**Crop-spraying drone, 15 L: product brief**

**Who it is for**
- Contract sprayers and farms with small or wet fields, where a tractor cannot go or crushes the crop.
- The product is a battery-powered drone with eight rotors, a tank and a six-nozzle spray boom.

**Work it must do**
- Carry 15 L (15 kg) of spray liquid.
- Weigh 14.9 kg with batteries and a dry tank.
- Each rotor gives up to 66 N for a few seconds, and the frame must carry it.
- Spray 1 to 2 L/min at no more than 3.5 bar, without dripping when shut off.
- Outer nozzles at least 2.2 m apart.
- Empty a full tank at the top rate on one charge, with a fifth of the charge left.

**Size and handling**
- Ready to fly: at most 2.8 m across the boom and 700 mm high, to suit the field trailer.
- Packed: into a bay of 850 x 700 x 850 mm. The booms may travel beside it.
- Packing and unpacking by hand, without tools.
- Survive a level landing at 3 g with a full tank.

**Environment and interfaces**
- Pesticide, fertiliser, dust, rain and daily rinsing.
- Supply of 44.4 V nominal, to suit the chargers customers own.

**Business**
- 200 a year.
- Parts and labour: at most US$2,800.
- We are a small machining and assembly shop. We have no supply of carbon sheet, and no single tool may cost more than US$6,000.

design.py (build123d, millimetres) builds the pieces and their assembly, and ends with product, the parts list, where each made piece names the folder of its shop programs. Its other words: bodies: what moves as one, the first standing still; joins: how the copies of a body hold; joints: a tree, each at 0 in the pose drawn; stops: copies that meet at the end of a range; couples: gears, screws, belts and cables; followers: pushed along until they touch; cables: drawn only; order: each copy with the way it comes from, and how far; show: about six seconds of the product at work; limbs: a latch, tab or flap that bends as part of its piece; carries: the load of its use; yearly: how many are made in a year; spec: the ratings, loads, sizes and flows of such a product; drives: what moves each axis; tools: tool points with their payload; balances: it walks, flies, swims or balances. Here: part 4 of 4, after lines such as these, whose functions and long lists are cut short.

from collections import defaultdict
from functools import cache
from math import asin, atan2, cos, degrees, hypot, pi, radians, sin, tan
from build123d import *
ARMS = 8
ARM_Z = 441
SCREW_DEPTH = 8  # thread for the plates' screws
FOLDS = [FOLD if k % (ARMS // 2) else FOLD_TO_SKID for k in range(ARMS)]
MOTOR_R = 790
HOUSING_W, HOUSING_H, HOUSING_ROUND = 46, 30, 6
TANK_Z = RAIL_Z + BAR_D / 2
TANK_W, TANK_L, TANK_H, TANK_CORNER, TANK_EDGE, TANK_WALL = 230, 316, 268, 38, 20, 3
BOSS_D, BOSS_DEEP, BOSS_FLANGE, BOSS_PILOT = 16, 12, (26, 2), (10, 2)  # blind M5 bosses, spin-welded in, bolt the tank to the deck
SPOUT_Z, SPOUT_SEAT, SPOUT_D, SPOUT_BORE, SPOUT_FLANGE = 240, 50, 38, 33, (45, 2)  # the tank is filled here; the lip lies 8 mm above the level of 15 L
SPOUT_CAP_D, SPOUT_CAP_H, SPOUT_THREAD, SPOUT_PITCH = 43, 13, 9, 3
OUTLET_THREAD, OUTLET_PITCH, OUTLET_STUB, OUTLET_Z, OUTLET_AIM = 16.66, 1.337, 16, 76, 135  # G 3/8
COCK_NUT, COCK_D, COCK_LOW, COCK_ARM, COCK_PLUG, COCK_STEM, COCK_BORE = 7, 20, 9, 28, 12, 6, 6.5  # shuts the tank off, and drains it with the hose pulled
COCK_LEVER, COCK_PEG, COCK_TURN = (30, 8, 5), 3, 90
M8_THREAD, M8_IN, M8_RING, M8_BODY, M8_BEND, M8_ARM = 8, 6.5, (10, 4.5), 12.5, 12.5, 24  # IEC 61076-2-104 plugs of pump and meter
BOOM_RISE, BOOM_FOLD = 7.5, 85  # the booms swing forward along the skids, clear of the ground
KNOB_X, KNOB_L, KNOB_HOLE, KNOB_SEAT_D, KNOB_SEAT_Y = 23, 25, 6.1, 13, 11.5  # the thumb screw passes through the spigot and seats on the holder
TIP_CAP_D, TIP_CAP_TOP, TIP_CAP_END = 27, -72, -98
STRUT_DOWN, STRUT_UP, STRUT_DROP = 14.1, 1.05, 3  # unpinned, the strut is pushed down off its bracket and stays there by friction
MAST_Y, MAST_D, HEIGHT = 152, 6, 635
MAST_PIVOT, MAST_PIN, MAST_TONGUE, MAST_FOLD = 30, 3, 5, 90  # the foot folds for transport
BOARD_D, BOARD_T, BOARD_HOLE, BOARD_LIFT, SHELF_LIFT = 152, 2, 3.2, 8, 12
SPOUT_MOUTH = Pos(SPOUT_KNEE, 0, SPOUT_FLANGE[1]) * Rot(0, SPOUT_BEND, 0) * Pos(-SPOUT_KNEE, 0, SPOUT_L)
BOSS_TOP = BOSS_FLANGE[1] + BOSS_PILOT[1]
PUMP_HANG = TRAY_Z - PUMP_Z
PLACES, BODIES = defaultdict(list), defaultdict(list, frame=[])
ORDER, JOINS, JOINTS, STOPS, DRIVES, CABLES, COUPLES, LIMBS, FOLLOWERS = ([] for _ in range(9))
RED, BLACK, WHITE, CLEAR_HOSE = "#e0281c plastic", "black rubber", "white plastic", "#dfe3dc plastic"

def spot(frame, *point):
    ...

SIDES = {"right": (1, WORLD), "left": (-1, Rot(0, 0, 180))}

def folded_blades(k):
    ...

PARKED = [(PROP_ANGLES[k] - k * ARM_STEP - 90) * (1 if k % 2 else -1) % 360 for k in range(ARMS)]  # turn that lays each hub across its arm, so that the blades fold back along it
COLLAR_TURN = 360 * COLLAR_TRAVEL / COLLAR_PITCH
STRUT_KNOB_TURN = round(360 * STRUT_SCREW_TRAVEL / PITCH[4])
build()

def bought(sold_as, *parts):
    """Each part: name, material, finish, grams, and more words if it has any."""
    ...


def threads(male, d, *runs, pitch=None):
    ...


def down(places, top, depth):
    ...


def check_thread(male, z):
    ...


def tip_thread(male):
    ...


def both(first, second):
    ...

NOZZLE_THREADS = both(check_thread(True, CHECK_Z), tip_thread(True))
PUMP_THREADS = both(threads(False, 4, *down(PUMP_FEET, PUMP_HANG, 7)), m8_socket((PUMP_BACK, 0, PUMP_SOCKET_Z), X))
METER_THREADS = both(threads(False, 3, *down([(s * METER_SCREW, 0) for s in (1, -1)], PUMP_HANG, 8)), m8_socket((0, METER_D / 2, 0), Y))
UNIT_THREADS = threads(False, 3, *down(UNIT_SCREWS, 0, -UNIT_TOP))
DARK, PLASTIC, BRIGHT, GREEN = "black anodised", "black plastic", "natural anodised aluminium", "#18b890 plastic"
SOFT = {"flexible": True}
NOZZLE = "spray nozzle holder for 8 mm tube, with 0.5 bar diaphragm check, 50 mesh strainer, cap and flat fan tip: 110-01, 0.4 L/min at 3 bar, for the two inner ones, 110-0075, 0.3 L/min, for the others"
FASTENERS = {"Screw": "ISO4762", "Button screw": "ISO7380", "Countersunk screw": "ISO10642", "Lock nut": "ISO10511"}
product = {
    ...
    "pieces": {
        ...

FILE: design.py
        **bought("weld-in filling spout 38 mm, 45 degrees",
                 ("Filling spout", "HDPE", WHITE, 13, threads(True, SPOUT_D, [spot(SPOUT_MOUTH, 0, 0, z) for z in (0, -SPOUT_THREAD)], pitch=SPOUT_PITCH))),

        **bought("screw cap 38 mm with EPDM seal",
                 ("Spout cap", "PP", WHITE, 6, threads(False, SPOUT_D, ((0, 0, -SPOUT_THREAD), (0, 0, 0)), pitch=SPOUT_PITCH)), ("Spout seal", "rubber EPDM", BLACK, 0.7)),
        **bought("spin-weld boss with a blind M5 brass insert", ("Tank boss", "HDPE", WHITE, 6, threads(False, 5, ((0, 0, BOSS_TOP), (0, 0, TANK_WALL - BOSS_DEEP))))),
        **bought("tank bulkhead G3/8 with strainer and EPDM seal",
                 ("Outlet body", "PP", PLASTIC, 7, threads(True, OUTLET_THREAD, ((0, 0, 0), (0, 0, -OUTLET_STUB)), pitch=OUTLET_PITCH)), ("Outlet seal", "rubber EPDM", BLACK, 1)),
        **bought("back nut G3/8", ("Outlet nut", "PP", PLASTIC, 2, threads(False, OUTLET_THREAD, ((0, 0, 0), (0, 0, -6)), pitch=OUTLET_PITCH))),
        **bought("angle stop cock, G3/8 swivel nut with EPDM seals to 10 mm push fitting",
                 ("Outlet elbow", "PP", PLASTIC, 9, threads(False, OUTLET_THREAD, ((0, 0, -COCK_NUT), (0, 0, -OUTLET_STUB)), pitch=OUTLET_PITCH)), ("Outlet cock", "acetal (POM)", PLASTIC, 3)),
        **bought("brushless motor 48 V 60 W with driver and diaphragm pump head, 3.5 bar 2 L/min",
                 ("Pump motor", "aluminium", "dark grey paint", 230, PUMP_THREADS), ("Pump rotor", "steel", "steel", 60),
                 ("Pump head", "PP", WHITE, 105), ("Pump diaphragm", "rubber EPDM", BLACK, 5)),
        **bought("turbine flow meter 5 V, 0.3 to 6 L/min, for 10 mm tube",
                 ("Flow meter", "acetal (POM)", PLASTIC, 35, METER_THREADS)),
        **bought("angled M8 circular connector, cable plug with 3 pins, 60 V 3 A", ("Cable plug", "PA6", PLASTIC, 6, threads(True, M8_THREAD, ((0, 0, 0), (0, 0, -M8_IN)), pitch=1))),
        **bought("push-in tee 8 mm with mounting foot", ("Hose tee", "acetal (POM)", PLASTIC, 12, threads(False, 3, *down([(0, 0)], PUMP_HANG, SCREW_DEPTH)))),
        **bought("polyurethane hose 10 x 7.5", ("Meter hose", "TPU", CLEAR_HOSE, 1.5, SOFT)),
        **bought("polyurethane hose 8 x 5.5, short", ("Delivery hose", "TPU", CLEAR_HOSE, 2.5, SOFT)),
        **bought("polyurethane hose 8 x 5.5", ("Boom hose", "TPU", CLEAR_HOSE, 11, SOFT)),
        **bought(NOZZLE, ("Nozzle body", "PP", PLASTIC, 24, NOZZLE_THREADS), ("End nozzle body", "PP", PLASTIC, 21, NOZZLE_THREADS), ("Nozzle collet", "acetal (POM)", WHITE, 0.3),
                 ("Check diaphragm", "rubber FKM", BLACK, 2), ("Check cap", "PP", PLASTIC, 7, check_thread(False, 0)), ("Nozzle strainer", "PP", WHITE, 1),
                 ("Nozzle tip", "acetal (POM)", GREEN, 2), ("Inner nozzle tip", "acetal (POM)", "#f08020 plastic", 2), ("Nozzle cap", "PP", GREEN, 7, tip_thread(False))),
        **bought("knurled thumb screw DIN 464 M6 x 25, aluminium, with nylon locking patch", ("Boom knob", "aluminium", "red anodised", 11, threads(True, 6, ((0, 0, 0), (0, 0, -KNOB_L))))),
        **bought("knurled thumb screw DIN 464 M4 x 12, stainless, with nylon locking patch", ("Strut knob", "stainless steel 304", "steel", 9, threads(True, 4, ((0, 0, 0), (0, 0, -12))))),
        **bought("lithium polymer battery 6S 22.2 V 16 Ah 15C, 30C peak, with balance socket, protection and thermistor", ("Battery", "PVC", WHITE, 1930)),
        **bought("hook and loop strap 20 x 350", ("Battery strap", "fabric", "black fabric", 6, SOFT)),
        **bought("XT60 board socket 60 A", ("Power socket", "PA6", "yellow plastic", 4)),
        **bought("XT60 cable plug 60 A", ("Power plug", "PA6", "yellow plastic", 4)),
        **bought("screw terminal for boards, 8 AWG, 150 A, 300 A peak", ("Main terminal", "brass", "brass", 9)),
        **bought("slow bolt-down fuse 58 V 200 A in a covered panel holder", ("Main fuse", "PA6", PLASTIC, 36, UNIT_THREADS)),
        **bought("keyed two-pole panel socket with 8 mm pins, 60 V 150 A, 300 A peak", ("Pack socket", "PA6", PLASTIC, 20, UNIT_THREADS)),
        **bought("keyed and shrouded two-pole battery plug, 8 mm, 60 V 150 A, 300 A peak", ("Pack plug", "PA6", PLASTIC, 20)),
        **bought("anti-spark arming switch socket 60 V 150 A, 300 A peak", ("Arming socket", "PA6", PLASTIC, 20, UNIT_THREADS)),
        **bought("anti-spark arming key 60 V 150 A, 300 A peak", ("Arming key", "PA6", WHITE, 20)),
        **bought("flight controller for sprayers 5 V 4 W, with gyroscopes and barometer", ("Flight controller", "aluminium", DARK, 65)),
        **bought("keyed signal plug 1.25 mm pitch", ("Signal plug", "PA6", WHITE, 0.3)),
        **bought("adhesive damping foam 58 x 50 x 2", ("Controller pad", "foam", BLACK, 1)),
        **bought("power module 48 V to 5 V 3 A", ("Power module", "aluminium", DARK, 30)),
        **bought("radio receiver 2.4 GHz 5 V 0.3 W", ("Receiver", "ABS", PLASTIC, 11)),
        **bought("satellite antenna with compass 5 V 0.5 W", ("Antenna", "ABS", WHITE, 32)),
        **bought("folding foot for a 6 mm mast, torque hinge 1 N m",
                 ("Mast foot", "aluminium", DARK, 12, threads(False, 4, ((0, 0, 0), (0, 0, SCREW_DEPTH)))), ("Mast socket", "aluminium", DARK, 4)),
        **bought("LED status lamp 5 V 1 W", ("Status lamp", "PC", "#dfe3ea plastic", 8)),
        **bought("push-in rubber grommet 12 x 8 for a 2 mm panel", ("Grommet", "rubber", BLACK, 0.7)),
        **bought("brass spacer M3 x 8, tapped through", ("Short standoff", "brass", "brass", 1.41, threads(False, 3, ((0, 0, 0), (0, 0, BOARD_LIFT))))),
        **bought("brass spacer M3 x 12 with 6 mm stud",
                 ("Long standoff", "brass", "brass", 2.67, both(threads(True, 3, ((0, 0, -0.75), (0, 0, -6))), threads(False, 3, ((0, 0, 12), (0, 0, 6)))))),
        **bought("cable tie 2.5 x 100, nylon, 80 N", ("Mast tie", "PA6", PLASTIC, 0.3, SOFT)),
        **bought("cable tie 2.5 x 100, nylon, 80 N, for a 6 mm bundle", ("Lead tie", "PA6", PLASTIC, 0.3, SOFT)),
        **bought("hardened dowel pin 4 m6 x 22, stainless, ISO 8734", ("Hinge pin", "stainless steel 420", "ground steel", 2.1)),
        **bought("slotted spring pin ISO 8752 4 x 26, stainless", ("Tee pin", "stainless spring steel 301", "blackened steel", 1.5)),
        **bought("slotted spring pin ISO 8752 4 x 32, stainless", ("Neck pin", "stainless spring steel 301", "blackened steel", 1.9)),
        **bought("slotted spring pin ISO 8752 4 x 40, stainless", ("Arm pin", "stainless spring steel 301", "blackened steel", 2.4)),
        "Collar ring": {"bought": "ORING 33.5x1.5", "material": "rubber EPDM"},
        "Dowel": {"bought": "ISO2338 2.5x8", "material": "stainless steel 303"},
        # Blackened A2-70; each screw that has no lock nut goes in with medium threadlocker
        **{name: {"bought": name.replace(kind, standard), "material": "stainless steel 304", "finish": "blackened steel"} for name in PLACES for kind, standard in FASTENERS.items() if name.startswith(kind)},
    },
    "bodies": dict(BODIES),
    "joins": JOINS,
    "joints": JOINTS,
    "stops": STOPS,
    "couples": COUPLES,
    "limbs": LIMBS,
    "followers": FOLLOWERS,
    "drives": DRIVES,
    "tools": [{"on": "Tank-1", "at": [0, 0, TANK_Z + TANK_H / 2], "payload_kg": 15}],
    "balances": True,
    # 44.4 V, 90 A in hover with a full tank, 242 A for seconds at the drives' peak: two plug-in packs in series through the arming key, which cuts every drive;
    #   8 AWG through the 200 A fuse to the power board.
    #   Eight XT60 outlets, 30 A peak, each fused at 40 A: a sleeved 14 AWG pair through hinge and tube to a 40 A speed controller, three phase leads by a keyed plug to its motor.
    #   Outlet fused at 3 A: the pump with its own driver, 1.4 A. Outlet fused at 2 A: the power module.
    # 5 V, 3 A: power module to flight controller, which feeds and reads receiver, antenna with compass, flow meter and status lamp,
    #   and commands each speed controller and the pump by a signal lead.
    "cables": CABLES,
    "order": ORDER,
    "show": [
        {"move": {"pump": 1440, **{f"rotor {k + 1}": 1080 + PARKED[k] for k in range(ARMS)}}, "seconds": 3.5, "steady": True},
        {"move": {**{name: angle for k in range(ARMS) for name, angle in folded_blades(k).items()}, **{f"collar {k + 1}.turn": COLLAR_TURN for k in range(ARMS)},
                  **{f"{side} strut knob": STRUT_KNOB_TURN for side in SIDES}, "cock": COCK_TURN}, "seconds": 0.8},
        {"move": {**{f"arm {k + 1}": FOLDS[k] for k in range(ARMS)}, **{f"{side} strut": -STRUT_DROP for side in SIDES}}, "seconds": 1.2},
        {"move": {"mast": MAST_FOLD, **{f"{side} boom": BOOM_FOLD for side in SIDES}}, "seconds": 1}],
    "carries": [{"on": ["Tank-1"], "newtons": 150}],
    "spec": {"grams": 14900, "size": [2550, None, HEIGHT], "volts": 44.4,
             "loads": [{"on": "Motor housing-3", "newtons": 66, "way": [0, 0, 1], "at": [0, MOTOR_R, ARM_Z + HOUSING_H / 2]}],  # a rotor's full thrust
             # 1 to 2 L/min at 0.75 to 3 bar, behind the pump only; each check stands shut and lifts at 0.5 bar
             "flows": [{"of": "water", "bar": 3.5, "in": [0, 0, TANK_Z + 40], "out": spot(PLACES["Inner nozzle tip"][0], 0, 0, TIP_CAP_END + 5), "open": {"cock": 0}, "shut": {"cock": COCK_TURN}}]},
}
